## Background
A sports brand that sells online wants a table tennis ball launcher for people who train alone at home or in a club. It stands on the table's end and serves ball after ball to one player. It is a middle-priced product, and 20,000 a year are planned. Each one travels by parcel and is set up by its buyer, so broken parts, jammed balls and puzzling assembly all come back as returns.

## Goals
- Hold at least 100 standard balls (40 to 40.6 mm, 2.7 g) and serve up to 60 a minute.
- Serve at up to 25 m/s, with topspin, backspin, sidespin to either side, or no spin.
- Aim at least 25° up and down, set by hand, and sweep the shots by itself at least 12° to each side.
- Let the player change serving rate, sweep, speed and spin during play, from 3 m away.
- Free a stuck ball without help and without damage.

## Constraints
- Ready for play, it stays within 550 mm long, 310 mm wide and 350 mm high at every setting.
- Packed, no item is larger than 320 mm in length, width or height. The buyer puts it together without tools.
- At most 2.5 kg without its mains adapter.
- It runs from the brand's 12 V, 3 A adapter (5.5 x 2.1 mm plug, centre positive) and uses 24 W in play.
- Indoor use, in sessions of up to an hour.
- The packed product survives a parcel drop of 0.8 m.

**Design reasoning**

## What a shot costs
A 2.7 g ball at 25 m/s carries ½ × 0.0027 × 25² = 0.84 J, and there is a second between balls. Power is therefore easy. The hard parts are gripping the ball for a few centimetres of travel, taking single balls from a heap, and packing a long machine into a small parcel.

## A low bowl, and a machine that comes apart
The net is 152.5 mm high, so I put the barrel's axis 200 mm above the table. Tilted and rolled, the head then reaches almost 320 mm. A hopper above it would feed by gravity, but only 30 mm of height is left. A hundred balls need about 5.9 L, and 30 mm over a 310 mm circle gives 2.3 L. So the bowl sits low behind the head, and the feed pushes a queue of balls up a column.

That makes about 500 mm of length. One rigid housing would break the 320 mm packing limit, so I split the machine at the feeder's outlet. The launch unit is 282 mm long and 288 mm high. Its tongue slides into the outlet, two M3 thumbscrews clamp it, and a six-way connector mates as it docks. The 280 mm bowl twists off through 25°.

Off the feeder, the launch unit's centre of mass lies about 45 mm ahead of its column, and on the column alone it would fall on its nose before the thumbscrews are tight. So the column's halves run out into a hollow foot under the head. Its two pads lie 106 mm ahead of the column's own and 56 mm out to each side, which puts the centre of mass about 50 mm behind them. Head and collar, 0.41 kg at 69 mm from the swing axis, shift it by 0.41 × 69 × sin 15° / 0.93 = 8 mm when they swing aside. There the pads support it out to about 35 mm, so the unit stands alone.

The bowl has about 6.5 L inside. At a loose packing of 0.57 that is 6.5 × 0.57 / 0.0335 = 110 balls of 40 mm, or 106 of 40.6 mm.

## One ball at a time
A rotor directly under an open bowl would trap the balls above against the edge of the outlet. I roof the feed chamber with a throat plate, whose kidney-shaped opening lies away from the outlet. A three-armed stirrer scoops balls over the opening, and each drops into a rotor pocket below.

The gearmotor turns at 25 rpm under its rated load. Two pockets would give 50 balls a minute, and three give 75; the controller's top setting is 70. A fixed stripper turns each ball out of its pocket and runs into the outlet's near wall at 12°, so that the arm doesn't wedge the ball there.

At the 42 mm pocket radius, the rated 0.3 N m pushes with 7 N. The current limit allows 0.56 N m, or 13 N. The three or so balls in the rise weigh only 0.1 N, so nearly all of this is for friction and for stirring the heap. At a stall the controller is to turn the rotor back 30° and try again.

## Two wheels and a head that rolls
One wheel always spins the ball. Two opposed wheels at equal speeds give no spin, and unequal speeds give topspin or backspin. For sidespin, a third wheel would avoid a joint, but three motors at their rated 1 A would take the whole adapter. So the head rolls ±90° by hand on a 48 mm tube, with a click every 45°. One motor stands out on each side, which balances the head about the roll axis.

The wheels are 50 mm across. At 11,500 rpm their tread runs at 1,204 rad/s × 0.025 m = 30 m/s. Each motor gives 0.007 N m × 1,204 = 8.4 W, while 70 balls a minute at 30 m/s take 1.4 W in all, before slip.

Grip decides the speed. With a 36.5 mm gap, a 40 mm ball is held over about 25 mm, so 25 m/s needs 0.84 J / 0.025 m = 34 N, or 17 N a wheel. I estimate a peak squeeze of 42 N. If it averages two thirds of that, friction must reach 0.6, hence soft natural rubber, cured onto PA6 hubs and closed round their rims.

The squeeze also bends the 2.3 mm motor shaft. I sink the motors into the housing, so that the wheel's middle is 8 mm from the bush: 42 N × 8 mm / 1.19 mm³ = 280 MPa. The drive, 0.6 × 42 = 25 N across the squeeze, raises this to 330 MPa. That calls for a hardened shaft.

## Sweep and elevation
A servo could vary the sweep's width, but it needs position sensing. A crank with a 7 mm throw, 27 mm from the swing axis, gives asin(7/27) = 15° each way by geometry alone. The worm gearmotor's 0.15 N m makes 21 N at the pin, and at least 0.43 N m at the head's yoke. Head and collar, 0.41 kg at 69 mm, load the swing bush with 0.28 N m. Over the bush's 22.6 mm this costs a few hundredths of a newton metre in friction; the rest is for the leads.

Elevation is set by hand, ±30° with notches every 10°. A knurled brass screw, 12 mm from the pitch axis, clamps the roll collar to the steel yoke. Holding 0.28 N m there takes 23 N of friction, about 115 N of clamping at a coefficient of 0.2, which fingers can give.

## Controls, current and leads
A radio remote would need batteries and pairing, both likely causes of returns. I use a four-knob wired remote with about 3.9 m of cord. The cord carries signals and a 3.3 V supply but no motor current; the motor bridges sit in the base.

Their limits add up to 0.56 + 0.22 + 2 × 1.37 = 3.5 A, more than the adapter gives. Feed and sweep therefore wait whenever a wheel draws over 1 A, which holds the total to 2.8 A.

The ball fills the middle of the roll joint, so the wheel leads can't pass through it. They hang outside in slack loops and plug into the column.

## Materials and processes
At 20,000 a year, moulds and press tools pay. Housings, column, collar and knobs are moulded ABS, split so that most draw straight. The bowl is smoked polycarbonate, tough and see-through; the stirrer is clear polycarbonate. Rotor and throat plate are acetal, on which balls slide. The yoke is 2 mm steel and the motor plate 1.5 mm galvanised steel, both stamped. The crank is die-cast zinc. The throat ring is turned aluminium, because it holds small threads. Motors, potentiometers, connectors, detent plunger and standard screws are bought.

## Assembly and service
The feed motor goes under the chamber floor, then rotor, throat plate and stirrer go in from above. This closes onto the tub with its wired board. Each wheel motor is screwed into its head shell and its wheel pressed on, then the shells close round the collar. The column closes round the swing drive, and the head hangs on two shoulder screws. Unplugging the leads frees the head without cutting a wire.

## Check against the brief
- **Balls held:** not shown yet. The sum gives 106 of the largest balls for the 100 asked, but the packing is an estimate. A full bowl has to be counted, and its rim raised if it falls short.
- **Rate:** to be tested. The drive brings 70 pockets a minute past the opening, so 60 balls need six pockets in seven to fill.
- **Ball speed:** to be tested. The tread reaches 30 m/s, but grip is an estimate.
- **Spin:** met in kind, by wheel speeds and ±90° of roll.
- **Aim:** met, ±30° by hand (25° asked) and ±15° of sweep (12° asked).
- **Control from 3 m:** partly missed. The 3.9 m cord reaches, less about 0.5 m to pass the machine from its back, and its knobs set rate, pace of the sweep, speed, topspin and backspin. For sidespin the player must walk up and roll the head by hand. Before release the brand must say whether it accepts this; if not, the roll needs its own gearmotor, whose mass, current and wiring have to be worked out. The model that follows has no such gearmotor yet.
- **Size in play:** met, about 500 x 280 x 320 mm at the worst head angles, within 550 x 310 x 350 mm.
- **Packed size and tools:** met, 288 mm at most of the 320 mm allowed; everything the buyer fits is done by hand.
- **Mass:** met, 2.32 kg against 2.5 kg.
- **Power:** to be tested. Both wheels at rated current take 24 W alone, and feed and sweep 5.4 W more, but the wheels need that only while recovering. If the draw in play tops 24 W, their current limits must come down.
- **Stuck balls:** to be tested. A ball half sunk in the opening at start-up can still stall the rotor, and the reversing routine has yet to be proved.
- **Hour-long sessions, parcel drop:** to be tested, the first for the wheel motors' heat in their pods. The second needs cushioned packing, which isn't designed yet.
- **Price level:** not costed; parts, moulds and assembly have to be priced before release.

Some weak spots stay open. The sweep's width is fixed, and the brand has yet to say whether setting its pace is enough; if not, a servo must replace the crank. The wheel shafts need a fatigue test with 40.6 mm balls at full speed, where the tyres grow and grip harder; if they break, they must be thicker. The outside leads can snag, and need clips if they catch at any head angle.

The wheels run on for some seconds after switching off, and a muzzle that passes a ball also passes fingers. The instructions must warn of this. In an open housing a finger could also get in beside and behind the wheels, so each head shell has a wall above the ball's path and one below it, 22 mm from the barrel's axis. They leave bare only the strip of each tread that grips the ball, 13 mm wide and about 26 mm long. The gap round it is 1 mm at the sides and 1.5 mm at the ends, too narrow to draw a finger in. Fingers can still touch that strip, and before release this must be shown to be harmless, for children too, or the muzzle needs a guard.

design.py (build123d, millimetres) builds the pieces and their assembly, and ends with product, the parts list, where each made piece names the folder of its shop programs. Its other words: bodies: what moves as one, the first standing still; joins: how the copies of a body hold; joints: a tree, each at 0 in the pose drawn; after: joints that move first; holds_by: the pair that keeps a setting, or hand, or load; stops: copies that meet at the end of a range; loops: pins that close a linkage; followers: pushed along until they touch; cables: drawn only; order: each copy with the way it comes from, and how far; show: about six seconds of the product at work; comes_out: pulls right out; along: threaded on before the wire is fixed; carries: the load of its use; yearly: how many are made in a year; spec: the ratings, loads, sizes and flows of such a product; drives: what moves each axis; tools: tool points with their payload. Part 1 of 3:

FILE: design.py
"""Table tennis ball launcher: feeder with bowl, wired remote, and the launch unit that docks at the feeder's outlet."""
import math
from functools import cache

from build123d import *


# Walls of the mouldings, and their 2.9 mm thread-forming screws
WALL, RIB = 2.5, 2.0
DRAFT, FINE_DRAFT, SHUT_OFF = 1.0, 0.6, 3.0
LAND, GRIP = 2.8, 0.08  # the straight part of a moulded press seat, and its interference
PILOT_D, CLEAR_D, BOSS_D = 2.4, 3.3, 6.0
WELL_D, WELL_WALL = 6.4, 1.6  # sunk screws
SPIGOT_H, SEAT = 1.0, 3.5  # a boss enters its mate's well, and the screw's head lies this far from the seam
LEAD_IN = 0.5

# Base
BASE_R, NOSE_X, CORNER_R = 98, -112, 25
SOLE_Z, SEAM_Z, DECK_Z, DECK_EDGE_R = 1, 46, 56, 6
LIP_W, LIP_H = 1.1, 2
COLLAR_R, COLLAR_Z, COLLAR_EDGE_R = 83, 101, 6.5
OUTLET_Y, DUCT_W = -16, 43  # passes an ITTF 40+ ball, 40 to 40.6 mm
SPUR_HALF, SPUR_Z, LEDGE_Z, LEDGE_X = 29.5, 92.5, 90.5, -88
SPUR_FLANK, SPUR_EDGE_R = ((-78, -53), (-42, -70.5)), 1.2
OUTLET_Z, LINTEL_Z, OUTLET_X = 48.2, 97.5, -48
CHAMBER_R, CHAMBER_Z = 65, 48.5
THROAT_R, THROAT_Z, THROAT_BEVEL = 68, 89.5, 5
STRIPPER_AT, STRIPPER_ANGLE, STRIPPER_L, STRIPPER_Z = (-24, -14.5), 218, 38, 66.5  # turns the balls out of their pockets
RAMP_FROM, RAMP_TURN, RAMP_L = 30.5, 26, 23  # the stripper runs out into the outlet's wall
EAR_R, EAR_W, EAR_FLARE, EAR_ANGLES = 71, 7, 25, (15, 105, 285)
HOOK_ANGLE, HOOK_W, HOOK_POST_R, HOOK_R, TWIST = 55, 12, 70.4, 73.3, 25
CLAMP_X, CLAMP_HALF, CLAMP_LIFT = -95, 26.3, 3.5
PROP_L, PROP_FROM, PROP_TO = 8, 2.1, 4.4  # a pad outside each thumbscrew, level with the tongue that it clamps
SPUR_HOLE, DECK_HOLE, DECK_SLOT_ANGLE = (-79, -44), (-91, -52), -33
JACK_ANGLE, CORD_ANGLE, GROMMET_D = -9.5, 18, 8
JACK_W, JACK_BELOW, JACK_ABOVE = 9, 6.5, 4.5  # the DC socket's body about its axis, as on type DC-005
JACK_RIB_T, JACK_RIB_L, JACK_PLAY = 1, 4.5, 0.2
CASE_SCREW_R, CASE_SCREW_ANGLE = 87.5, 52
FEET, FOOT_D, FOOT_H = ((-74, -66), (-74, 66), (28, -72), (28, 72)), 14, 2
DOCK_Z, SOCKET_W, SOCKET_Z = 37, 14, 32  # blind-mate connector
JUNCTION_X, JUNCTION_Z, JUNCTION_SIZE = -58, 12, (64, 80)
JUNCTION_HOLES = [(x, y) for x in (-27, 27) for y in (-35, 35)]
JUNCTION_PLUGS = {"feed": (-27, -14, 2), "dock": (-27, 12, 6), "remote": (27, 14, 7), "supply": (27, -22, 2)}  # x, y, pins
BOARD_T, BOARD_CORNER_R, BOARD_HOLE_D, PIN_PITCH = 1.6, 2, 3.2, 2.5

# Bowl: radius and height of the outer wall's corners, and the radius that rounds each
BOWL_WALL, RIM_R, RIM_Z, FLANGE_R = 2.2, 140, 267, 70.9
BOWL_FOOT_R, SEAT_R = 76.4, 74.4  # the collar is relieved inside the bowl's seat, clear of its gate mark
BOWL_CORNERS = ((82.5, 147, 10), (131, 179, 26), (134, 248, 40))
NOTCH_ARC, LUG_ARC, FINGER_ARC, SLIT_W, PIP_R, PIP_H = 14, 2.5, 10.8, 1.1, 2.5, 0.7

# Feed drive
PLATE_T, PLATE_SIZE, PLATE_X, PLATE_CORNER_R, CLINCH_D = 1.5, (62, 72), 5, 8, 4.2
PLATE_NUTS = ((-18, -14), (-18, 14), (6, -28.5), (6, 28.5))
GEARBOX_D, GEARBOX_H, GEARBOX_X, GEARBOX_PCD = 48, 16, 12, 38
FEED_SHAFT_D, FEED_SHAFT_FLAT, FEED_SHAFT_L, FEED_BUSH_D = 8, 3, 21, 12
ROTOR_TOP, ROTOR_SKIRT_Z, HUB_D, HUB_Z = 88.7, 67.5, 13, 49.5
POCKET_R, POCKET_D, POCKET_LAG = 42, 46, 6  # each pocket follows under the stirrer's bay that fills it
CAM_CENTRE, CAM_TIP = (36, 80), (56, 92)  # radius, and angle behind the pocket
INLET_FROM, INLET_ARC, INLET_W = -85, 150, 44
POST_D, POST_FLAT, POST_TOP, JOURNAL_D = 11, 4.3, 126.5, 11.6  # the journal runs in the throat plate

# Stirrer
ARMS, STIRRER_TOP, STIRRER_T, STIRRER_WALL = 3, 134, 1.8, 1.6
STIRRER_SKIRT = 21
ARM_CENTRE, BAY_CENTRE, BAY_R, ARM_TIP = (33, 120), (38, 137), 22.5, (65, 137)  # radius and angle; a bay's mouth is 42 wide
ARM_TRUSS = ((55.5, 117), (57, 92), (38, 101), (41, 70), (20, 104), (6.5, 104))
ARM_HOLES = ((62, 116), (51, 104))

# Remote
REMOTE_AT, REMOTE_TURN = (257, 112.5), 13.3
REMOTE_L, REMOTE_W, REMOTE_WAIST, REMOTE_H, REMOTE_WALL = 122, 59, 47, 34, 2
PANEL_INSET, PANEL_DEPTH = 4, 0.3
KNOB_PITCH, KNOB_ROW_Y, KNOB_D, KNOB_TOP_D, KNOB_H, KNOB_GAP = 24, 5.5, 17, 14.5, 16, 0.5
KNOB_SWEEP, KNOB_SETTINGS = 300, (-130, -100, 80, -120)  # from the cable's end: feed and switch, swing, topspin, backspin
LAMP_AT, REMOTE_CORD_Z = (16, -43), 10
LID_SCREWS = [(x, y) for x in (-20, 20) for y in (-53, 53)]
CONTROL_SIZE, CONTROL_Y, CONTROL_HOLES = (39, 98), 0.5, ((-15, -43), (15, 44))
POT_H, POT_BUSH_D, POT_BUSH_H, POT_SHAFT_D, POT_SHAFT_L = 10, 7, 5, 6, 15
SPLINES, SPLINE_DEPTH = 18, 0.3  # the potentiometers' split 6 mm shaft, T18
POT_BODY, POT_LUG_D, POT_LUG_PITCH = (11.4, 9.5), 1.8, 9.6
SWITCH_POT_H, SWITCH_WINDOW, TAG_PITCH = 13.3, (14, 12), 2.2  # the switch behind its track reaches through the control board
WIRE_PITCH, SWITCH_PADS_Y = 4.2, -20
CORD_D, RELIEF_L, RELIEF_D, RELIEF_RIBS, RELIEF_WEB, RELIEF_NECK = 5, 17, 12, 5, 1.4, 2.9
NECK_CORNER_R = 0.5  # the strain relief's neck is square below its axis

# Column, measured from the feeder's axis when docked; the launch unit stands off the feeder
DOCK_TRAVEL = 140
COLUMN_HALF, COLUMN_FRONT, COLUMN_BACK, COLUMN_TOP, HEEL_X, GALLERY_X = 24.5, -206, -146, 263, -115, -213
RISER_X, LOWER_BEND_R, UPPER_BEND_R, DUCT_Z, BARREL_Z = -176, 55, 50, 69, 200
TONGUE_X, TONGUE_NOSE = -70, (9, 4)  # the nose narrows by 4 a side over 9, and finds the outlet
COLUMN_BAND_Z, COLUMN_FOOT = 150, (-184, 13)
TOE_X, TOE_W, TOE_TOP, TOE_HALF, TOE_FOOT = -300, 20, 13.5, 64, (-290, 56)  # stays below the wheels' leads, and no wider than the head
COLUMN_SCREWS = ((-190, 14), (-128, 14), (-193, 62), (-158, 204), (-158, 240), (-250, 7.5))
LEAD_SOCKETS, SWING_LEAD_Z = ((-192, 36), (-174, 36), (-156, 36)), 243  # upper wheel, lower wheel and swing, in the far side
LEAD_PIN_D, LEAD_BUSH_H, LEAD_PLUG_L = 3.5, 5.5, 16
LEAD_D, LEAD_HOLE_D, LEAD_GROMMET_D = 2.4, 4.4, 6.4
PLUG_W, PLUG_H = 12, 9

# Swing drive and yoke
PIVOT_X, CRANK_REACH, CRANK_THROW, CRANK_PIN_D = -233, 27, 7, 4
YOKE_T, YOKE_HALF, YOKE_RISE, YOKE_BACK, YOKE_FRONT = 2, 36.75, 43, 6, 8
LEVER_L, LEVER_W, LEVER_CORNER_R = 41, 12, 3
PITCH_RANGE, PITCH_STEP, CLAMP_R, CLAMP_ANGLE, FAN_R = 30, 10, 12, 30, 20
TRUNNION_D, TRUNNION_L = 4, 4  # the shoulder of a DIN 923 M3 screw
FORK_PLAY = 0.8  # all at the far cheek: the pitch screw draws the near ear against the near cheek
KINGPIN_D, KINGPIN_HOLE, KINGPIN_BORE, KINGPIN_L = 7.1, 7.15, 7.2, 25  # an M4 self-clinching standoff: its barrel drops through a hole of 7.14 to 7.22
SWING_DECK_Z, DECK_RIB_H, DECK_KEEL_H, PAD_H = 257, 8.3, 9.5, 1.8
DECK_CROSS_X, DECK_BEAM_Y = 10.5, 17.8
CRANK_Z, CRANK_H, CRANK_HUB_D, CRANK_SCREW_Z = 246, 8, 12, 5.2
WORM_BOX, WORM_BOX_NOSE, SWING_HOLES = (46, 32, 21.5), 15, [(x, y) for x in (-9, 24) for y in (-9, 9)]
SWING_MOTOR_D, SWING_MOTOR_L, SWING_SHAFT_D, SWING_SHAFT_FLAT, SWING_SHAFT_L = 24.4, 18.3, 6, 2.4, 14
CAP_Z, CAP_TOP, CAP_HALF, CAP_NOSE = 250, 288, 27.8, 10.5
CAP_SCREWS, CAP_SCREW_Z = ((-165, -16), (-165, 16)), 280

# Head, with distances along the barrel from the pitch axis
COLLAR_START, COLLAR_FLANGE, COLLAR_END, TUBE_D, RING_SEAT_D = 12, 3, 48, 48, 47
COLLAR_LIP = 7.5  # reaches back under the ball when the head points up
EAR_T, EAR_TOP, EAR_FOOT, EAR_BACK, EAR_LEAD_IN = 4.2, 12, -6, 5.5, 1.2
DETENT_R, DETENT_DIMPLE, DETENT_RAMP, ROLL_STEP, ROLL_RANGE = 26.8, 3.4, 30, 45, 90
PLUNGER_D, PLUNGER_L, PLUNGER_AT, PLUNGER_TRAVEL, DETENT_BALL = 5, 13, 15.2, 1.2, 4
STOP_R, STOP_W, STOP_L = 35, 8, 5
BARREL_R, BARREL_START, BARREL_END, HOUSING_HALF, HOUSING_TOP, HOUSING_FRONT = 32, 15.4, 116, 18, 73, 113
FACE_AT, FACE_RISE = 111.5, 44  # the oval face that blends the barrel into the wheels' housing
RING_START, RING_L, RING_D, BORE_D = 42, 12, 54, 42
SET_SCREW_AT, SET_SCREW_ANGLES, SET_POCKET = 3, (0, 180), 1
GATE_AT, GATE_D, GATE_THREAD, GATE_HOLE = (15.6, 18.3), 2.4, 3.4, 4.6
WHEEL_AT, WHEEL_D, WHEEL_W, WHEEL_GAP, TYRE_T, TYRE_BORE = 78, 50, 13, 36.5, 6.5, 24  # at full speed each tyre grows 0.5, and grips harder
HUB_RIM_W, HUB_BOSS_D, KEY_HOLES, KEY_HOLE_D, KEY_HOLE_R, DRIVER_HOLE_D = 8, 7, 10, 3, 14.3, 5
LINING_AT, LINING_T, TREAD_GAP = 22, 1.2, 1.5  # keeps fingers from beside and behind the wheels; the gap leaves room for the tyre's growth
HEAD_SCREWS = ((44, 37.5), (107.5, 33.5))
MOTOR_D, MOTOR_L, MOTOR_HOLES, MOTOR_SHAFT_D, MOTOR_SHAFT_L = 27.7, 38, 16, 2.3, 17
MOTOR_Z = 10.5  # the motor is sunk into the housing, so that its front bush lies 8 from the wheel's middle
POD_D, POD_SEAM, POD_END, POD_SPIGOT_D, POD_SCREW_R, POD_LUG_T, POD_LEAD_Z = 34, 44, 65, 31.2, 20, 3.5, 59.5
MUZZLE_D, MUZZLE_BORE, MUZZLE_START, MUZZLE_END = 55, 47, 111.7, 119
THUMBSCREW = dict(thread=3, shank=9.5, head_d=10, head_h=10, edge=0.8)
PITCH_SCREW = dict(thread=4, shank=6, head_d=12, head_h=16, edge=0.8)

# Motors: rated torque in N m, rated current, and the current to which the junction board's bridge limits each
DRIVES = {"FEED": (0.3, 0.3, 0.56), "SWING": (0.15, 0.15, 0.22), "UPPER": (0.007, 1.0, 1.37), "LOWER": (0.007, 1.0, 1.37)}

UP = (Align.CENTER, Align.CENTER, Align.MIN)
DOWN = (Align.CENTER, Align.CENTER, Align.MAX)
CUT = Mode.SUBTRACT


def polar(radius, angle):
    return radius * math.cos(math.radians(angle)), radius * math.sin(math.radians(angle))


def lean(height, angle=DRAFT):
    """What a drafted wall gives way over a height."""
    return height * math.tan(math.radians(angle))


CASE_SCREWS = [(x, side * y) for x, y in ((-92, 78), (-15, 87), polar(CASE_SCREW_R, CASE_SCREW_ANGLE)) for side in (-1, 1)]
CASE_SEAT_Z = SEAM_Z - 2 - SEAT
CLAMPS = [(CLAMP_X, OUTLET_Y + side * CLAMP_HALF) for side in (-1, 1)]
EARS = [polar(EAR_R, angle) for angle in EAR_ANGLES]
GEARBOX_HOLES = [(GEARBOX_X + x, y) for x, y in (polar(GEARBOX_PCD / 2, angle) for angle in range(45, 360, 90))]
PLATE_Z = SEAM_Z - PLATE_T
HOOK_Z, HOOK_ARC = COLLAR_Z + BOWL_WALL + 0.2, 2 * math.degrees(math.asin(HOOK_W / 2 / FLANGE_R))
KNOBS = [(0, KNOB_ROW_Y + (k - 1.5) * KNOB_PITCH) for k in range(4)]
PANEL_Z = REMOTE_H - PANEL_DEPTH
POT_Z = REMOTE_H - REMOTE_WALL
CONTROL_Z = POT_Z - POT_H - BOARD_T
LID_SEAT_Z = 14
MOUTH_X = RISER_X - UPPER_BEND_R
TONGUE_TOP = LEDGE_Z + WALL
CRANK_X = PIVOT_X + CRANK_REACH
YOKE_Z = BARREL_Z + YOKE_RISE
BUSH_ENDS = (YOKE_Z + YOKE_T + 0.4 - SWING_DECK_Z, YOKE_Z + KINGPIN_L - SWING_DECK_Z)
SWING_RANGE = round(math.degrees(math.asin(CRANK_THROW / CRANK_REACH)), 1)
WHEEL_RISE = (WHEEL_D + WHEEL_GAP) / 2
CLAMP_AT = polar(CLAMP_R, CLAMP_ANGLE)
BEARING_R, SEAT_TIP_R = TUBE_D / 2 + 0.2, RING_SEAT_D / 2 - SET_POCKET
WORM_Z = SWING_DECK_Z + WALL + PAD_H
DIMPLE_DEPTH = lean(DETENT_DIMPLE / 2, DETENT_RAMP)
DETENT_AT = COLLAR_START + COLLAR_FLANGE - DIMPLE_DEPTH + DETENT_BALL / 2 / math.cos(math.radians(DETENT_RAMP))
EAR_FACES = {1: YOKE_HALF - 0.03, -1: YOKE_HALF - FORK_PLAY}
COLUMN_SOLE = FOOT_H - lean(COLUMN_FOOT[1] - FOOT_D / 2, FINE_DRAFT)
TOE_SOLE = FOOT_H - lean(TOE_FOOT[1] - FOOT_D / 2, FINE_DRAFT)


# Shapes that every moulding uses

def tapered(plan, z0, z1, angle=DRAFT):
    """The plan at z0, drawn to z1 with draft; a negative angle widens it."""
    solids = []
    for face in plan.faces():
        solid = Solid.extrude(face.moved(Pos(0, 0, z0)), (0, 0, z1 - z0))
        sides = [f for f in solid.faces() if abs(f.normal_at().Z) < 0.5]
        solids.append(solid.draft(sides, Plane((0, 0, z0), z_dir=(0, 0, z1 - z0)), angle) if angle else solid)
    return solids[0] if len(solids) == 1 else Compound(solids)


def peg(d, z0, z1, angle=DRAFT, at=(0, 0)):
    """A boss or a core pin: d across at z0, drafted toward z1."""
    plane, height = Plane((*at, z0), z_dir=(0, 0, z1 - z0)), abs(z1 - z0)
    return Solid.make_cone(d / 2, d / 2 - lean(height, angle), height, plane) if angle else Solid.make_cylinder(d / 2, height, plane)


def slab(x0, x1, y0, y1, z0, z1, angle=DRAFT):
    """A rib or a window: the rectangle at z0, drafted toward z1."""
    return tapered(Face(Wire.make_polygon([(x0, y0), (x1, y0), (x1, y1), (x0, y1)])), z0, z1, angle)


def pilot(mouth, floor):
    """The cored hole of a thread-forming screw."""
    return peg(PILOT_D, mouth, floor, FINE_DRAFT)


def spigot(tip, root, angle):
    """A screw's boss, chamfered to find its mate's well."""
    neck = tip + LEAD_IN
    return peg(BOSS_D, neck, root, -angle) + peg(BOSS_D, neck, tip, 40)


def seat(plan, floor, mouth):
    """A press seat: straight for a land at its floor, and opening with draft from there."""
    land = floor + math.copysign(LAND, mouth - floor)
    return tapered(plan, floor, land, 0) + tapered(plan, land, mouth, -FINE_DRAFT)


def sector(r0, r1, start, arc):
    with BuildSketch() as plan:
        with BuildLine():
            inner, outer = CenterArc((0, 0), r0, start, arc), CenterArc((0, 0), r1, start, arc)
            Line(inner @ 0, outer @ 0)
            Line(inner @ 1, outer @ 1)
        make_face()
    return plan.sketch


def d_section(d, flat):
    with BuildSketch() as plan:
        Circle(d / 2)
        with Locations((flat, 0)):
            Rectangle(d, d, align=(Align.MIN, Align.CENTER), mode=CUT)
    return plan.sketch


def hexagon(across_flats):
    with BuildSketch() as plan:
        RegularPolygon(across_flats / 2, 6, major_radius=False)
    return plan.sketch


def spline(d):
    with BuildSketch() as plan:
        Polygon(*(polar(d / 2 - SPLINE_DEPTH * (k % 2), 180 * k / SPLINES) for k in range(2 * SPLINES)), align=None)
    return plan.sketch


def radial(angle, radius, z):
    """A plane on a round wall, facing outward."""
    return Plane((*polar(radius, angle), z), x_dir=(*polar(1, angle + 90), 0), z_dir=(*polar(1, angle), 0))


# Feeder

def base_plan(inset=0.0):
    with BuildSketch() as plan:
        with BuildLine():
            r, x = BASE_R - inset, NOSE_X + inset
            FilletPolyline((0, r), (x, r), (x, -r), (0, -r), radius=CORNER_R - inset)
            ThreePointArc((0, -r), (r, 0), (0, r))
        make_face()
    return plan.sketch


def spur_plan(inset):
    """The outlet spur: its near flank sweeps into the collar."""
    (mid_x, mid_y), (end_x, end_y) = SPUR_FLANK
    near, far = (NOSE_X + inset, OUTLET_Y - SPUR_HALF + inset), (NOSE_X + inset, OUTLET_Y + SPUR_HALF - inset)
    with BuildSketch() as plan:
        with BuildLine():
            ThreePointArc(near, (mid_x, mid_y + inset), (end_x, end_y + inset))
            Polyline((end_x, end_y + inset), (end_x, far[1] + 14), far, near)  # far flank
        make_face()
    return plan.sketch


def outlet_passage(grow=0.0):
    """The channel from the feed chamber to the nose, which a slide forms."""
    with BuildSketch() as section:
        Rectangle(DUCT_W + 2 * grow, LINTEL_Z - OUTLET_Z + 2 * grow)
    return tapered(section.sketch, 0, 100, -0.5).moved(Location(Plane((OUTLET_X, OUTLET_Y, (LINTEL_Z + OUTLET_Z) / 2), x_dir=(0, 1, 0), z_dir=(-1, 0, 0))))


def stripper_plan():
    """Along +x. Its ramp eases the ball onto the outlet's near wall, so that the rotor's arm can't wedge it there."""
    x, y = polar(RAMP_L, -RAMP_TURN)
    with BuildSketch() as plan:
        Polygon((0, 0), (RAMP_FROM, 0), (RAMP_FROM + x, y), (STRIPPER_L, 0), (STRIPPER_L, WALL), (0, WALL), align=None)
    return plan.sketch


def ear_plan(grow=0.0):
    """A screw ear of the throat plate, flared into its rim; along +x."""
    r, root = EAR_W / 2 + grow, EAR_R - CHAMBER_R
    x, y = polar(r, 90 - EAR_FLARE)
    with BuildSketch() as plan:
        with BuildLine():
            half = y + lean(root + x, EAR_FLARE)
            Polyline((EAR_R + x, y), (CHAMBER_R, half), (CHAMBER_R, -half), (EAR_R + x, -y))
            ThreePointArc((EAR_R + x, -y), (EAR_R + r, 0), (EAR_R + x, y))
        make_face()
    return plan.sketch


def spur(inset):
    with BuildPart() as body:
        add(tapered(spur_plan(inset), SEAM_Z, SPUR_Z - inset))
        if not inset:
            fillet(body.edges().group_by(Axis.Z)[-1].sort_by(Axis.Y)[0], SPUR_EDGE_R)
    return body.part


@cache
def base_top_skin(inset=0.0):
    """Deck, spur and collar, with the feed chamber sunk in from above."""
    with BuildPart() as skin:
        add(tapered(base_plan(inset), SEAM_Z, DECK_Z - inset))
        fillet(skin.edges().group_by(Axis.Z)[-1], DECK_EDGE_R - inset)
        add(spur(inset))
        add(slab(NOSE_X - 5, LEDGE_X + inset, -60, 30, LEDGE_Z - inset, SPUR_Z + 1, 0), mode=CUT)
        with BuildSketch(Plane.XZ) as collar:
            r, top = COLLAR_R - inset, COLLAR_Z - inset
            Polygon((0, SEAM_Z), (r, SEAM_Z), (r - lean(top - SEAM_Z), top), (0, top), align=None)
            fillet(collar.vertices().group_by(Axis.Y)[-1].sort_by(Axis.X)[-1], COLLAR_EDGE_R - inset)
        revolve(axis=Axis.Z)
        add(peg(2 * (CHAMBER_R + inset), CHAMBER_Z - inset, COLLAR_Z, -DRAFT), mode=CUT)
        add(peg(2 * (THROAT_R + inset), THROAT_Z - inset, COLLAR_Z + 1, -DRAFT), mode=CUT)
        add(peg(2 * SEAT_R, COLLAR_Z - 0.6 - inset, COLLAR_Z + 1, 0), mode=CUT)
        for angle in EAR_ANGLES:
            add(tapered(ear_plan(0.3 + 0.8 * inset), THROAT_Z - inset, COLLAR_Z + 1, -DRAFT).rotate(Axis.Z, angle), mode=CUT)
        if inset:
            add(slab(NOSE_X - 5, OUTLET_X, OUTLET_Y - DUCT_W / 2 - RIB, OUTLET_Y + DUCT_W / 2 + RIB, SEAM_Z, COLLAR_Z, -FINE_DRAFT), mode=CUT)
    return skin.part


def hook_windows():
    """Openings under the bayonet hooks, through which the core forms their lips."""
    window = slab(HOOK_POST_R, HOOK_R, -HOOK_W / 2, HOOK_W / 2, HOOK_Z, THROAT_Z - WALL - 1, -SHUT_OFF)
    return [window.rotate(Axis.Z, HOOK_ANGLE + 90 * k) for k in range(4)]


def insert_seats():
    return [peg(3.95, LEDGE_Z - 4, LEDGE_Z, 0, at) for at in CLAMPS]


def seam_holes():
    """The holes for the DC socket and the cord, half in each shell."""
    return [Solid.make_cylinder(GROMMET_D / 2, 8, radial(angle, BASE_R - 6, SEAM_Z)) for angle in (JACK_ANGLE, CORD_ANGLE)]


@cache
def make_base_top():
    with BuildPart() as top:
        add(base_top_skin())
        add(base_top_skin(WALL), mode=CUT)
        # Rebate for the tub's lip
        rebate = tapered(base_plan(WALL - LIP_W - 0.15), SEAM_Z, SEAM_Z + LIP_H + 0.2) - tapered(base_plan(WALL + 0.5), 0, DECK_Z, 0)
        add(rebate - slab(NOSE_X, LEDGE_X, OUTLET_Y - SPUR_HALF, OUTLET_Y + SPUR_HALF, 0, DECK_Z, 0), mode=CUT)
        # Outlet, and the stripper, which leads into its near wall
        add(outlet_passage() - peg(2 * CHAMBER_R, OUTLET_Z - 1, CHAMBER_Z, 0), mode=CUT)
        add(tapered(stripper_plan(), STRIPPER_Z, CHAMBER_Z - 1, -DRAFT).moved(Location(STRIPPER_AT, STRIPPER_ANGLE)))
        # Bayonet hooks for the bowl
        with PolarLocations(0, 4, HOOK_ANGLE):
            add(slab(THROAT_R + 0.2, HOOK_POST_R, -HOOK_W / 2, HOOK_W / 2, COLLAR_Z - 1, HOOK_Z, 0))
            add(slab(THROAT_R + 0.2, HOOK_R, -HOOK_W / 2, HOOK_W / 2, HOOK_Z, HOOK_Z + RIB))
        add(hook_windows(), mode=CUT)
        # Bosses: case screws, throat plate, thumbscrew inserts
        with Locations(*CASE_SCREWS):
            add(spigot(CASE_SEAT_Z + SEAT - SPIGOT_H, DECK_Z - 1, DRAFT))
            add(pilot(CASE_SEAT_Z + SEAT - SPIGOT_H, DECK_Z - RIB), mode=CUT)
        with Locations(*EARS):
            add(peg(BOSS_D, THROAT_Z - 11, THROAT_Z - 1, -DRAFT))
            add(pilot(THROAT_Z, THROAT_Z - 9), mode=CUT)
        with Locations(*CLAMPS):
            add(peg(7.4, LEDGE_Z - 9, LEDGE_Z - 1, -DRAFT))
            add(peg(CLEAR_D, LEDGE_Z - 9, LEDGE_Z, 0), mode=CUT)
        add(insert_seats(), mode=CUT)
        for (x, y), side in zip(CLAMPS, (-1, 1)):
            add(slab(x - PROP_L / 2, x + PROP_L / 2, y + side * PROP_FROM, y + side * PROP_TO, TONGUE_TOP, LEDGE_Z, 0))
        # Chamber floor: shaft, heads of the gearbox's screws, screws of its plate
        with Locations((0, 0, SEAM_Z)):
            Cylinder(FEED_BUSH_D / 2 + 0.2, WALL, align=UP, mode=CUT)
            with Locations(*GEARBOX_HOLES):
                Cylinder(WELL_D / 2, WALL, align=UP, mode=CUT)
            with Locations(*PLATE_NUTS):
                Cylinder(1.7, WALL, align=UP, mode=CUT)
        add(peg(3.5, SPUR_Z - WALL - 1, SPUR_Z, 0, SPUR_HOLE), mode=CUT)
        add(peg(2.5, DECK_Z - WALL - 1, DECK_Z, 0, DECK_HOLE), mode=CUT)
        add(tapered(sector(COLLAR_R + 0.8, COLLAR_R + 2.3, DECK_SLOT_ANGLE - 5, 10), DECK_Z - WALL, DECK_Z, 0), mode=CUT)
        add(seam_holes(), mode=CUT)
    return top.part


def junction_posts():
    return [(JUNCTION_X + x, y) for x, y in JUNCTION_HOLES]


@cache
def base_tub_skin():
    with BuildPart() as skin:
        add(tapered(base_plan(), SEAM_Z, SOLE_Z, FINE_DRAFT))
        fillet(skin.edges().group_by(Axis.Z)[0], 1)
        with Locations(*CASE_SCREWS):
            add(peg(WELL_D, CASE_SEAT_Z, 0, -DRAFT), mode=CUT)
        with Locations(*FEET):
            add(peg(FOOT_D + 0.6, FOOT_H, 0, 0), mode=CUT)
    return skin.part


def socket_notch():
    """The dock socket's notch in the nose; its faces lean, where the mould's halves shut on each other."""
    wall = NOSE_X + lean(SEAM_Z - SOCKET_Z, FINE_DRAFT)
    return slab(wall - 0.05, wall + 5, OUTLET_Y - SOCKET_W / 2, OUTLET_Y + SOCKET_W / 2, SOCKET_Z, SEAM_Z, -SHUT_OFF)


@cache
def make_base_tub():
    floor = SOLE_Z + WALL
    with BuildPart() as tub:
        add(base_tub_skin())
        add(tapered(base_plan(WALL - LIP_W), SEAM_Z, SEAM_Z + LIP_H, 0))
        add(slab(NOSE_X - 1, LEDGE_X, OUTLET_Y - SPUR_HALF - 4, OUTLET_Y + SPUR_HALF + 4, SEAM_Z, DECK_Z, 0), mode=CUT)
        add(tapered(base_plan(WALL), SEAM_Z, floor, FINE_DRAFT), mode=CUT)
        add(tapered(base_plan(WALL), SEAM_Z, DECK_Z, 0), mode=CUT)
        with Locations(*CASE_SCREWS):
            add(peg(WELL_D + 2 * WELL_WALL, CASE_SEAT_Z + SEAT, floor - 0.5, -DRAFT))
            add(peg(WELL_D, CASE_SEAT_Z, 0, -DRAFT), mode=CUT)
            add(peg(CLEAR_D, CASE_SEAT_Z, SEAM_Z, 0), mode=CUT)
            add(peg(BOSS_D + 0.4, CASE_SEAT_Z + SEAT - SPIGOT_H, SEAM_Z, 0), mode=CUT)
        with Locations(*junction_posts()):
            add(peg(BOSS_D, JUNCTION_Z, floor - 0.5, -DRAFT))
            add(pilot(JUNCTION_Z, floor - 0.6), mode=CUT)
        add(socket_notch(), mode=CUT)
        # The seam's holes, with the lip cleared over them
        add(seam_holes(), mode=CUT)
        with Locations(*(radial(angle, BASE_R - 6, SEAM_Z) for angle in (JACK_ANGLE, CORD_ANGLE))):
            Box(GROMMET_D + 1, 5, 8, align=(Align.CENTER, Align.MIN, Align.MIN), mode=CUT)
        # A square notch keeps the strain relief from turning, and two ribs the DC socket
        add(slab(BASE_R - 2 * WALL, BASE_R + 1, -GROMMET_D / 2, GROMMET_D / 2, SEAM_Z - GROMMET_D / 2, SEAM_Z, -DRAFT).rotate(Axis.Z, CORD_ANGLE), mode=CUT)
        for side in (-1, 1):
            wall, flank = BASE_R - WALL, JACK_W / 2 + JACK_PLAY
            add(slab(wall - JACK_RIB_L, wall + 0.5, side * flank, side * (flank + JACK_RIB_T), SEAM_Z - LIP_H, floor - 0.5, -FINE_DRAFT).rotate(Axis.Z, JACK_ANGLE))
    return tub.part


def bowl_section():
    foot, rim = (BOWL_FOOT_R, COLLAR_Z), (RIM_R - 0.6, RIM_Z - 2)
    corners = [c[:2] for c in BOWL_CORNERS]
    with BuildSketch(Plane.XZ) as section:
        with BuildLine():
            outer = FilletPolyline(foot, *corners, rim, radius=[c[2] for c in BOWL_CORNERS])
            # The inner wall follows the outer one; where the wall lies flatter it rises to keep its thickness
            inside = [(r - BOWL_WALL, z + rise) for (r, z), rise in zip(corners, (1.4, 1.3, 0.3))]
            radii = [c[2] + way * BOWL_WALL for c, way in zip(BOWL_CORNERS, (1, -1, 1))]
            inner = FilletPolyline((BOWL_FOOT_R - BOWL_WALL + 0.2, COLLAR_Z + BOWL_WALL), *inside, (RIM_R - 3, RIM_Z - 1.5), radius=radii)
            Polyline(inner @ 0, (FLANGE_R, COLLAR_Z + BOWL_WALL), (FLANGE_R, COLLAR_Z), foot)
            Line(rim, (RIM_R, RIM_Z - 1.5))
            ThreePointArc((RIM_R, RIM_Z - 1.5), (RIM_R - 1.5, RIM_Z), inner @ 1)
        make_face()
    return section.sketch


@cache
def make_bowl():
    flange_top, tip = COLLAR_Z + BOWL_WALL, HOOK_ANGLE - HOOK_ARC / 2 + 0.15
    with BuildPart() as bowl:
        revolve(bowl_section(), Axis.Z)
        with PolarLocations(0, 4):
            add(tapered(sector(FLANGE_R - 1, HOOK_R + 0.7, HOOK_ANGLE - TWIST - NOTCH_ARC / 2, NOTCH_ARC), COLLAR_Z, flange_top + 1, 0), mode=CUT)
            # One lug stops the twist past each hook, and one at the notch's other edge bars the wrong way
            for start in (HOOK_ANGLE + HOOK_ARC / 2 + 0.1, HOOK_ANGLE - TWIST - NOTCH_ARC / 2 - LUG_ARC):
                add(tapered(sector(FLANGE_R, HOOK_R + 1.8, start, LUG_ARC), flange_top - 0.5, flange_top + RIB, 0))
            # A pip on a springy finger clicks in behind the hook
            pip = Solid.make_cylinder(PIP_R, HOOK_R - FLANGE_R - 0.7, radial(tip - 1.5, FLANGE_R + 0.2, flange_top + PIP_H - PIP_R))
            add(pip.split(Plane.XY.offset(flange_top), Keep.TOP))
            slit = sector(HOOK_R - 0.1, HOOK_R - 0.1 + SLIT_W, tip - FINGER_ARC, FINGER_ARC + 0.9) + sector(FLANGE_R - 1, HOOK_R, tip, 0.9)
            add(tapered(slit, COLLAR_Z, flange_top, 0), mode=CUT)
    return bowl.part


def inlet():
    """The kidney in the throat plate; its bevel lifts a spare ball off the one in the pocket."""
    with BuildPart() as kidney:
        with BuildSketch():
            SlotArc(Edge.make_circle(POCKET_R, start_angle=INLET_FROM, end_angle=INLET_FROM + INLET_ARC), INLET_W)
        extrude(amount=WALL)
        with Locations((*polar(POCKET_R - 2, INLET_FROM + INLET_ARC), 1.1)):
            Cone(INLET_W / 2 - 2.2, INLET_W / 2 - 2.2 + THROAT_BEVEL, WALL - 1.1, align=UP)
    return kidney.part


@cache
def make_throat_plate():
    """Roofs the feed chamber; balls drop in through the kidney, well away from the outlet."""
    with BuildPart() as plate:
        with BuildSketch():
            Circle(THROAT_R - 0.3)
            add([ear_plan().rotate(Axis.Z, angle) for angle in EAR_ANGLES])
            with Locations(*EARS):
                Circle(CLEAR_D / 2, mode=CUT)
            Circle(JOURNAL_D / 2 + 0.2, mode=CUT)
        extrude(amount=WALL)
        add(inlet(), mode=CUT)
    return plate.part


def on_circle(centre, radius, toward):
    return centre + (Vector(toward) - centre).normalized() * radius


def crescents(back, bay, bay_r, tip):
    """Each arm is a crescent; the bay inside it, a ball's size, runs on into the back of the next arm."""
    back, bay, tip = (Vector(polar(*place)) for place in (back, bay, tip))
    next_back, last_bay = back.rotate(Axis.Z, 360 / ARMS), bay.rotate(Axis.Z, -360 / ARMS)
    back_r = (back - last_bay).length - bay_r
    tip_out, tip_in = on_circle(back, back_r, tip), on_circle(bay, bay_r, tip)
    with BuildLine() as arm:
        ThreePointArc(on_circle(back, back_r, last_bay), on_circle(back, back_r, 2 * back), tip_out)
        Line(tip_out, tip_in)
        ThreePointArc(tip_in, on_circle(bay, bay_r, back), on_circle(bay, bay_r, next_back))
    return Face(Wire([edge.rotate(Axis.Z, 360 / ARMS * k) for k in range(ARMS) for edge in arm.edges()]))


def inside(plan, wall):
    return Face(plan.outer_wire().offset_2d(-wall, kind=Kind.INTERSECTION))


def rotor_plan():
    """The arm behind each pocket cams the ball out along the stripper."""
    return crescents(CAM_CENTRE, (POCKET_R, 360 / ARMS), POCKET_D / 2, CAM_TIP).mirror(Plane.XZ).rotate(Axis.Z, BAY_CENTRE[1] - POCKET_LAG)


def rotor_post(play=0.0):
    """Its flat turns the stirrer, and sets the bays to the pockets."""
    return tapered(d_section(POST_D + 2 * play, POST_FLAT + play), ROTOR_TOP, POST_TOP, FINE_DRAFT)


@cache
def feed_rotor_skin():
    with BuildPart() as skin:
        add([tapered(rotor_plan(), ROTOR_SKIRT_Z, ROTOR_TOP), peg(JOURNAL_D, ROTOR_TOP, THROAT_Z + WALL + 0.5, FINE_DRAFT), rotor_post()])
        add(pilot(POST_TOP, POST_TOP - 9), mode=CUT)
    return skin.part


@cache
def make_feed_rotor():
    roof, shaft_top = ROTOR_TOP - RIB, PLATE_Z + FEED_SHAFT_L
    with BuildPart() as rotor:
        add(feed_rotor_skin())
        add(tapered(inside(rotor_plan(), RIB), ROTOR_SKIRT_Z, roof), mode=CUT)
        add(peg(HUB_D, HUB_Z, roof, -FINE_DRAFT))
        with PolarLocations(0, ARMS, BAY_CENTRE[1] - POCKET_LAG):
            add(slab(HUB_D / 2 - 1, POCKET_R - POCKET_D / 2 - 1, -0.6, 0.6, ROTOR_SKIRT_Z + 8, roof, -FINE_DRAFT))
        add(seat(d_section(FEED_SHAFT_D - GRIP, FEED_SHAFT_FLAT - GRIP / 2), shaft_top, HUB_Z), mode=CUT)
        add(tapered(d_section(FEED_SHAFT_D - 1, FEED_SHAFT_FLAT - 0.5), shaft_top, POST_TOP - 9 - RIB, FINE_DRAFT), mode=CUT)
    return rotor.part


def stirrer_plan():
    """The hooks lead: they scoop balls off the bowl's wall into the bays."""
    return crescents(ARM_CENTRE, BAY_CENTRE, BAY_R, ARM_TIP)


def screw_recess():
    return peg(7.5, POST_TOP + RIB, STIRRER_TOP, -DRAFT)


@cache
def stirrer_skin():
    with BuildPart() as skin:
        for end in (STIRRER_TOP, STIRRER_TOP - STIRRER_SKIRT):
            add(tapered(stirrer_plan(), STIRRER_TOP - STIRRER_T, end, FINE_DRAFT))
        add(screw_recess(), mode=CUT)
    return skin.part


def stirrer_rib(start, end):
    a, b = Vector(polar(*start)), Vector(polar(*end))
    rib = slab(-0.3, (b - a).length + 0.3, -0.6, 0.6, STIRRER_TOP - 8, STIRRER_TOP - 1, -DRAFT)
    return rib.moved(Location(a, math.degrees(math.atan2((b - a).Y, (b - a).X))))


@cache
def make_stirrer():
    low, roof = STIRRER_TOP - STIRRER_SKIRT, STIRRER_TOP - STIRRER_T
    with BuildPart() as stirrer:
        # A plate with a skirt all round, and a truss of ribs under each arm
        add(stirrer_skin())
        add(tapered(inside(stirrer_plan(), STIRRER_WALL), roof, low, -FINE_DRAFT), mode=CUT)
        with PolarLocations(0, ARMS):
            for start, end in zip(ARM_TRUSS, ARM_TRUSS[1:]):
                add(stirrer_rib(start, end))
        add(peg(POST_D + 3.2, low, roof, -FINE_DRAFT))
        add(screw_recess(), mode=CUT)
        add(rotor_post(0.1), mode=CUT)
        add(peg(CLEAR_D, POST_TOP, STIRRER_TOP, 0), mode=CUT)
        with PolarLocations(0, ARMS):
            for hole in ARM_HOLES:
                add(peg(2.2, roof, STIRRER_TOP, 0, polar(*hole)), mode=CUT)
    return stirrer.part


@cache
def make_motor_plate():
    with BuildPart() as plate:
        with BuildSketch():
            with Locations((PLATE_X, 0)):
                RectangleRounded(*PLATE_SIZE, PLATE_CORNER_R)
            Circle(FEED_BUSH_D / 2 + 0.1, mode=CUT)
            with Locations(*GEARBOX_HOLES):
                Circle(1.7, mode=CUT)
            with Locations(*PLATE_NUTS):
                Circle(CLINCH_D / 2, mode=CUT)
        extrude(amount=PLATE_T)
    return plate.part


def bare_board(size, holes, centre=(0, 0)):
    with BuildPart() as board:
        with BuildSketch():
            with Locations(centre):
                RectangleRounded(*size, BOARD_CORNER_R)
            with Locations(*holes):
                Circle(BOARD_HOLE_D / 2, mode=CUT)
        extrude(amount=BOARD_T)
    return board.part


@cache
def make_junction_board():
    return bare_board(JUNCTION_SIZE, JUNCTION_HOLES)


def knurled_screw(thread, shank, head_d, head_h, edge):
    with BuildPart() as screw:
        Cylinder(head_d / 2, head_h, align=UP)
        chamfer(screw.edges().filter_by(GeomType.CIRCLE), edge)
        Cylinder(thread / 2, shank, align=DOWN)
        chamfer(screw.edges().group_by(Axis.Z)[0], 0.4)
    return screw.part


@cache
def make_thumbscrew():
    return knurled_screw(**THUMBSCREW)


@cache
def make_pitch_screw():
    return knurled_screw(**PITCH_SCREW)


@cache
def make_strain_relief():
    """Moulded onto the cord, whose jacket it fuses with. Its neck is keyed in a wall below z = 0; grooves let the tail bend."""
    neck, neck_r, pitch = RELIEF_NECK, GROMMET_D / 2 - 0.05, RELIEF_L / RELIEF_RIBS
    with BuildPart() as relief:
        Cone(RELIEF_D / 2, RELIEF_D / 2 - 1, RELIEF_L, align=UP)
        with BuildSketch() as key:
            Rectangle(2 * neck_r, neck_r, align=(Align.CENTER, Align.MAX))
            fillet(key.vertices().group_by(Axis.Y)[0], NECK_CORNER_R)
            Circle(neck_r)
        extrude(amount=-neck)
        with Locations((0, 0, -neck)):
            Cylinder(RELIEF_D / 2 - 0.5, 2, align=DOWN)
        with BuildSketch(*(Plane.XY.offset(pitch * k - 0.4) for k in range(1, RELIEF_RIBS))):
            Circle(RELIEF_D)
            Circle(CORD_D / 2 + 1.2, mode=CUT)
            Rectangle(RELIEF_WEB, 3 * RELIEF_D, mode=CUT)
        extrude(amount=1.2, mode=CUT)
        Cylinder(CORD_D / 2, 3 * RELIEF_L, mode=CUT)
    return relief.part


# Remote

def remote_plan(inset=0.0):
    x, y, waist = REMOTE_W / 2 - inset, REMOTE_L / 2 - inset, REMOTE_WAIST / 2 - inset
    with BuildSketch() as plan:
        with BuildLine():
            for side in (-1, 1):
                ThreePointArc((side * (x + 1 - inset / 5), -y), (side * waist, 0), (side * (x + 1 - inset / 5), y))
                Line((-x - 1 + inset / 5, side * y), (x + 1 - inset / 5, side * y))
        make_face()
        fillet(plan.vertices(), max(4.5 - inset, 1.5))
    return plan.sketch


def cord_notch(grow=0.0):
    """Open to the shell's rim; the lid's tab closes it under the strain relief."""
    r = GROMMET_D / 2 + grow
    with BuildPart() as notch:
        with BuildSketch(Plane.XZ.offset(REMOTE_L / 2 - 4)):
            with BuildLine():
                Polyline((-r, REMOTE_CORD_Z), (-r - 0.4, 0), (r + 0.4, 0), (r, REMOTE_CORD_Z))
                ThreePointArc((r, REMOTE_CORD_Z), (0, REMOTE_CORD_Z + r), (-r, REMOTE_CORD_Z))
            make_face()
        extrude(amount=5)
    return notch.part


@cache
def remote_shell_skin():
    with BuildPart() as skin:
        add(tapered(remote_plan(), 0, REMOTE_H))
        fillet(skin.edges().group_by(Axis.Z)[-1], 1.8)
        add(tapered(remote_plan(PANEL_INSET), PANEL_Z, REMOTE_H, 0), mode=CUT)
        # Dial ticks for levels 0 to 5
        with BuildSketch(Plane.XY.offset(PANEL_Z)):
            with Locations(*KNOBS):
                with PolarLocations(KNOB_D / 2 + 1.8, 6, 90 - KNOB_SWEEP / 2, KNOB_SWEEP, endpoint=True):
                    Rectangle(2, 0.8)
        extrude(amount=-0.3, mode=CUT)
    return skin.part


@cache
def make_remote_shell():
    with BuildPart() as shell:
        add(remote_shell_skin())
        add(tapered(remote_plan(REMOTE_WALL), 0, POT_Z), mode=CUT)
        with Locations(*LID_SCREWS):
            add(peg(BOSS_D - 0.2, LID_SEAT_Z + RIB, POT_Z, -FINE_DRAFT))
            add(pilot(LID_SEAT_Z + RIB, POT_Z - 1), mode=CUT)
        with Locations(*CONTROL_HOLES):
            add(peg(BOSS_D - 0.2, CONTROL_Z + BOARD_T, POT_Z, -DRAFT))
            add(pilot(CONTROL_Z + BOARD_T, POT_Z), mode=CUT)
        with Locations(*KNOBS):
            add(peg(POT_BUSH_D + 0.4, POT_Z, REMOTE_H, 0), mode=CUT)
        add(peg(3.3, POT_Z, REMOTE_H, 0, LAMP_AT), mode=CUT)
        # A pad fills the strain relief's neck
        add(slab(-RELIEF_D / 2 - 1, RELIEF_D / 2 + 1, -REMOTE_L / 2 + 1, -REMOTE_L / 2 + RELIEF_NECK - 0.15, REMOTE_WALL + 1, POT_Z, -FINE_DRAFT))
        add(cord_notch(), mode=CUT)
    return shell.part


@cache
def make_remote_lid():
    end = -REMOTE_L / 2
    with BuildPart() as lid:
        add(tapered(remote_plan(REMOTE_WALL + 0.2), 0, REMOTE_WALL))
        add(slab(-GROMMET_D / 2 - 0.2, GROMMET_D / 2 + 0.2, end + 0.1, end + 2.4, 0, REMOTE_CORD_Z - GROMMET_D / 2, 2))
        with Locations(*LID_SCREWS):
            add(peg(WELL_D + 2 * WELL_WALL - 0.2, LID_SEAT_Z + RIB, REMOTE_WALL, -FINE_DRAFT))
            add(peg(WELL_D, LID_SEAT_Z, 0, -FINE_DRAFT), mode=CUT)
            add(peg(CLEAR_D, 0, LID_SEAT_Z + RIB, 0), mode=CUT)
    return lid.part


@cache
def knob_skin():
    slope = math.degrees(math.atan((KNOB_D - KNOB_TOP_D) / 2 / KNOB_H))
    with BuildPart() as skin:
        Cone(KNOB_D / 2, KNOB_TOP_D / 2, KNOB_H, align=UP)
        chamfer(skin.edges().group_by(Axis.Z)[-1], 0.4)
        with PolarLocations(KNOB_D / 2 + 4.4, 10, 18):
            with Locations(Location((0, 0, 2.5), (0, -slope, 0))):
                Cylinder(5, KNOB_H, align=UP, mode=CUT)
        with Locations((0, KNOB_TOP_D / 4, KNOB_H)):
            Box(0.8, 4.4, 0.4, align=DOWN, mode=CUT)  # pointer
    return skin.part


@cache
def make_knob():
    shaft_top = POT_Z + POT_SHAFT_L - REMOTE_H - KNOB_GAP
    with BuildPart() as knob:
        add(knob_skin())
        add(peg(KNOB_D - 3.6, 0, KNOB_H - RIB, 4), mode=CUT)
        add(peg(POT_SHAFT_D + 2.4, 4, KNOB_H - RIB, -FINE_DRAFT))
        add(seat(spline(POT_SHAFT_D - GRIP), shaft_top, 4), mode=CUT)
    return knob.part


@cache
def make_control_board():
    with BuildPart() as board:
        add(bare_board(CONTROL_SIZE, CONTROL_HOLES, (0, CONTROL_Y)))
        with BuildSketch():
            with Locations(KNOBS[0]):
                RectangleRounded(*SWITCH_WINDOW, BOARD_CORNER_R)
            with Locations(*KNOBS[1:]):
                with GridLocations(0, POT_LUG_PITCH, 1, 2):
                    Circle(POT_LUG_D / 2)
        extrude(amount=BOARD_T, mode=CUT)
    return board.part


# Column: drawn in side view, x along the duct and y upward

def duct_plan(half, past=0.0):
    """The ball's way from the outlet, up the riser and forward to the head."""
    low_x, low_z, high_z = RISER_X + LOWER_BEND_R, DUCT_Z + LOWER_BEND_R, BARREL_Z - UPPER_BEND_R
    with BuildSketch() as plan:
        with BuildLine():
            for o in (-half, half):
                Line((NOSE_X + past, DUCT_Z + o), (low_x, DUCT_Z + o))
                RadiusArc((low_x, DUCT_Z + o), (RISER_X + o, low_z), LOWER_BEND_R - o)
                Line((RISER_X + o, low_z), (RISER_X + o, high_z))
                RadiusArc((RISER_X + o, high_z), (MOUTH_X, BARREL_Z + o), -(UPPER_BEND_R + o))
                if past:
                    Line((MOUTH_X, BARREL_Z + o), (MOUTH_X - past, BARREL_Z + o))
            Line((NOSE_X + past, DUCT_Z - half), (NOSE_X + past, DUCT_Z + half))
            Line((MOUTH_X - past, BARREL_Z - half), (MOUTH_X - past, BARREL_Z + half))
        make_face()
    return plan.sketch


def column_plan(inset=0.0):
    """The room inside is open at the top and over the duct's mouth, where the swing lever comes in."""
    front, back, heel = COLUMN_FRONT + inset, COLUMN_BACK - inset, HEEL_X - inset
    gallery, top, sole = GALLERY_X - inset, COLUMN_TOP + inset, COLUMN_SOLE + inset
    with BuildSketch() as plan:
        Polygon((front + 12 - inset / 2, sole), (heel, sole), (heel, DUCT_Z), (back, DUCT_Z + 25), (back, top), (gallery, top),
                (gallery, BARREL_Z + 5), (front, BARREL_Z - 5), (front, 22 + inset / 4), align=None)
    return plan.sketch


def lever_opening():
    """All that lies before the opening for the swing lever, which leans where the mould's halves shut on each other."""
    return slab(2 * MOUTH_X, GALLERY_X, BARREL_Z, CAP_TOP, 0, COLUMN_HALF, -SHUT_OFF)


def toe(inset=0.0):
    """Half of the foot on which the launch unit stands alone: a beam forward under the head, and a bar out to the side."""
    sole, top = TOE_SOLE + inset, TOE_TOP - inset
    return [slab(TOE_X + TOE_W / 2, COLUMN_FRONT + 13 + inset, sole, top, 0, COLUMN_HALF - inset, FINE_DRAFT),
            slab(TOE_X + inset, TOE_X + TOE_W - inset, sole, top, 0, TOE_HALF - inset, FINE_DRAFT)]


@cache
def column_skin(wells):
    with BuildPart() as skin:
        add(tapered(column_plan(), 0, COLUMN_HALF, FINE_DRAFT))
        rim = skin.edges().group_by(Axis.Z)[-1]
        fillet([e for e in rim if abs(e.center().X - COLUMN_FRONT) < 1 or abs(e.center().X - COLUMN_BACK) < 1], 3)
        add(lever_opening(), mode=CUT)
        add(tapered(duct_plan(DUCT_W / 2 + WALL + 0.2), 0, COLUMN_HALF, FINE_DRAFT))
        # The seam round the riser's waist is a groove
        band = slab(COLUMN_FRONT - 1, COLUMN_BACK + 1, COLUMN_BAND_Z - 0.6, COLUMN_BAND_Z + 0.6, 0, COLUMN_HALF, -FINE_DRAFT)
        add(band - tapered(column_plan(0.4), 0, COLUMN_HALF - 0.4, FINE_DRAFT), mode=CUT)
        # The open ends lean, where the mould's halves shut on each other
        for x0, x1, y0, y1 in ((NOSE_X, 0, 0, COLUMN_TOP), (2 * MOUTH_X, MOUTH_X, 0, COLUMN_TOP), (MOUTH_X, 0, COLUMN_TOP, CAP_TOP)):
            add(slab(x0, x1, y0, y1, 0, COLUMN_HALF, -SHUT_OFF), mode=CUT)
        add(toe())
        if wells:
            with Locations(*COLUMN_SCREWS):
                add(peg(WELL_D, SEAT, COLUMN_HALF, -DRAFT), mode=CUT)
    return skin.part

def screw_wells(places, height):
    """Sunk seats for the screws of a half shell, on the part being built."""
    with Locations(*places):
        add(peg(WELL_D + 2 * WELL_WALL, 0, height - 1, -DRAFT))
        add(peg(WELL_D, SEAT, height, -DRAFT), mode=CUT)
        add(peg(CLEAR_D, 0, SEAT, 0), mode=CUT)
        add(peg(BOSS_D + 0.4, 0, SPIGOT_H, 0), mode=CUT)


def screw_bosses(places, height):
    """The bosses that these screws draw into."""
    with Locations(*places):
        add(spigot(-SPIGOT_H, height - 1, FINE_DRAFT))
        add(pilot(-SPIGOT_H, height - WALL), mode=CUT)


def plug_notch():
    """Half of the dock plug's seat in the heel, leaning like the socket's."""
    wall = HEEL_X - lean(PLUG_W / 2, FINE_DRAFT)
    return slab(wall - 4, wall + 0.05, DOCK_Z - PLUG_H / 2, DOCK_Z + PLUG_H / 2, PLUG_W / 2, 0, -SHUT_OFF)


def column_half(wells):
    inner = COLUMN_HALF - WALL
    with BuildPart() as half:
        add(column_skin(wells))
        add(tapered(column_plan(WALL), 0, inner, FINE_DRAFT) - lever_opening() - tapered(duct_plan(DUCT_W / 2 + RIB, 5), 0, inner, -FINE_DRAFT), mode=CUT)
        add(toe(WALL), mode=CUT)
        # Tongue that roofs the outlet; each thumbscrew clamps an edge of it and the pad opposite, behind a bead
        thick = lean(COLUMN_HALF, FINE_DRAFT)
        add(slab(NOSE_X - 2, LEDGE_X - 0.4, LEDGE_Z - thick, TONGUE_TOP + thick, 0, COLUMN_HALF, FINE_DRAFT))
        add(slab(LEDGE_X - 2, TONGUE_X, LEDGE_Z - thick, TONGUE_TOP + thick, 0, DUCT_W / 2 - 0.5, FINE_DRAFT))
        add(slab(CLAMP_X + 4.7, LEDGE_X - 0.4, LEDGE_Z + 1, TONGUE_TOP + 1, 0, COLUMN_HALF, FINE_DRAFT))
        # Lead-ins: the nose finds the outlet, and the shoulders ride up onto its ledge
        with BuildSketch(Plane.XZ.offset(-LEDGE_Z - 1)):
            length, width = TONGUE_NOSE
            Polygon((TONGUE_X - length, DUCT_W / 2 - 0.5), (TONGUE_X, DUCT_W / 2 - 0.5 - width), (TONGUE_X, COLUMN_HALF), (TONGUE_X - length, COLUMN_HALF), align=None)
        extrude(amount=WALL + 1, both=True, mode=CUT)
        with BuildSketch(Plane.XY.offset(DUCT_W / 2 - 0.5)):
            Polygon((LEDGE_X - 4, LEDGE_Z - 1), (LEDGE_X, LEDGE_Z - 1), (LEDGE_X, LEDGE_Z + 1.3), align=None)
        extrude(amount=WALL + 2, mode=CUT)
        add(tapered(duct_plan(DUCT_W / 2 + 0.2, 5), 0, inner, FINE_DRAFT) & slab(MOUTH_X - 5, NOSE_X, 0, COLUMN_TOP, 0, inner, 0), mode=CUT)
        # Groove for the swing deck, notches in the seam for the dock plug and the swing lead's grommet, holes for the leads' sockets
        for z in (SWING_DECK_Z - RIB, SWING_DECK_Z + WALL + 0.1):
            add(slab(GALLERY_X + 2, COLUMN_BACK - 1, z, z + RIB, inner - 2.5, inner + 1, 0))
        add(slab(GALLERY_X + 16, GALLERY_X + 16 + RIB, SWING_DECK_Z - 1, SWING_DECK_Z + WALL + 1, inner - 2.5, inner + 1, 0))
        add(plug_notch(), mode=CUT)
        add(Solid.make_cylinder(LEAD_HOLE_D / 2, WALL + 2, Plane((COLUMN_BACK + 1, SWING_LEAD_Z, 0), z_dir=(-1, 0, 0))), mode=CUT)
        if not wells:
            with Locations(*LEAD_SOCKETS):
                add(peg(POT_BUSH_D + 0.4, inner, COLUMN_HALF, 0), mode=CUT)
        (screw_wells if wells else screw_bosses)(COLUMN_SCREWS, COLUMN_HALF)
    return half.part


@cache
def make_near_column():
    return column_half(wells=True)


@cache
def make_far_column():
    with BuildPart() as half:
        add(column_half(wells=False).mirror(Plane.XY))
    return half.part


# Swing drive: drawn about the swing axis, x toward the bowl

def behind_pivot(x):
    return x - PIVOT_X


def cap_plan(inset=0.0):
    nose, back, half = -CAP_NOSE + inset, behind_pivot(COLUMN_BACK) + WALL + 0.8 - inset, CAP_HALF - inset
    with BuildSketch() as plan:
        Polygon((nose, 9 - inset / 2), (nose, -9 + inset / 2), (10 + inset / 2, -half), (back, -half), (back, half), (10 + inset / 2, half), align=None)
        fillet(plan.vertices(), 4.5 - inset)
    return plan.sketch


def cap_screws():
    return [(behind_pivot(x), y) for x, y in CAP_SCREWS]


@cache
def swing_cap_skin(inset=0.0):
    shoulder = COLUMN_TOP + 1 - CAP_Z
    with BuildPart() as skin:
        add(tapered(cap_plan(inset), 0, shoulder, FINE_DRAFT))
        add(tapered(cap_plan(inset + lean(shoulder, FINE_DRAFT)), shoulder, CAP_TOP - CAP_Z - inset, 2))
        # The roof falls away to the nose and to the back
        with BuildSketch(Plane.XZ):
            top, back = CAP_TOP - CAP_Z - inset, behind_pivot(COLUMN_BACK) + 4
            Polygon((-CAP_NOSE - 1, top - 10 - inset / 2), (-2 + inset / 2, top), (-CAP_NOSE - 1, top), align=None)
            Polygon((back, top - 15 - inset / 2), (back, top), (back - 13 - inset / 2, top), align=None)
        extrude(amount=CAP_HALF + 1, both=True, mode=CUT)
        with Locations(*cap_screws()):
            add(peg(WELL_D + 1.3 * inset, CAP_SCREW_Z - CAP_Z + WALL - inset, CAP_TOP - CAP_Z, -DRAFT), mode=CUT)
    return skin.part


@cache
def make_swing_cap():
    with BuildPart() as cap:
        add(swing_cap_skin())
        add(swing_cap_skin(WALL), mode=CUT)
        with Locations(*cap_screws()):
            add(peg(CLEAR_D, 0, CAP_SCREW_Z - CAP_Z + WALL, 0), mode=CUT)
    return cap.part


def deck_frame(end):
    """Two beams and a cross rib, and two struts from their corners to the bush: they carry the head's moment in bending, so that the plate doesn't twist."""
    x, y, half = DECK_CROSS_X, DECK_BEAM_Y, RIB / 2
    with BuildSketch() as plan:
        Polygon((-2.5, 0), (-2.5, -2), (x - half, -y - half), (end, -y - half), (end, -y + half), (x + half, -y + half),
                (x + half, y - half), (end, y - half), (end, y + half), (x - half, y + half), (-2.5, 2), align=None)
        Polygon((-1, 0), (x - half, -y + 3), (x - half, y - 3), align=None, mode=CUT)
        fillet([v for v in plan.vertices() if abs(abs(v.Y) - y + 3) < 0.01], 0.9)
    return plan.sketch


@cache
def make_swing_deck():
    """Carries the kingpin's bush and the swing gearmotor."""
    half, front, back = COLUMN_HALF - WALL - 0.15, behind_pivot(GALLERY_X), behind_pivot(COLUMN_BACK) - WALL - 0.4
    with BuildPart() as deck:
        with BuildSketch():
            Polygon((-7, 5), (-7, -5), (front - 7, -half), (back, -half), (back, half), (front - 7, half), align=None)
            with Locations(*((front + 16 + RIB / 2, side * half) for side in (-1, 1))):
                Rectangle(RIB + 0.2, 5.2, mode=CUT)
        extrude(amount=WALL)
        add([peg(KINGPIN_D + 4.6, 0, end, FINE_DRAFT) for end in BUSH_ENDS])
        add([tapered(deck_frame(cap_screws()[0][0] - 1), WALL, WALL + DECK_RIB_H, FINE_DRAFT), tapered(deck_frame(cap_screws()[0][0] - 6), 0, -DECK_KEEL_H, FINE_DRAFT)])
        add([peg(KINGPIN_BORE, *BUSH_ENDS, 0), peg(KINGPIN_BORE + 2 * LEAD_IN, BUSH_ENDS[0], BUSH_ENDS[0] + LEAD_IN, 45)], mode=CUT)
        with Locations(*cap_screws()):
            add(peg(BOSS_D, CAP_SCREW_Z - SWING_DECK_Z, WALL, -FINE_DRAFT))
            add(pilot(CAP_SCREW_Z - SWING_DECK_Z, WALL), mode=CUT)
        with Locations((CRANK_REACH, 0)):
            add(peg(SWING_SHAFT_D + 2, 0, WALL, 0), mode=CUT)
            with Locations(*SWING_HOLES):
                add(peg(7, WALL + PAD_H, WALL, -DRAFT))
                add(peg(3.4, 0, WALL + PAD_H, -DRAFT), mode=CUT)
        add(slab(back - 6.4, back + 1, -9 - LEAD_HOLE_D / 2, -9 + LEAD_HOLE_D / 2, 0, WALL, 0), mode=CUT)  # the motor's lead is laid in
    return deck.part
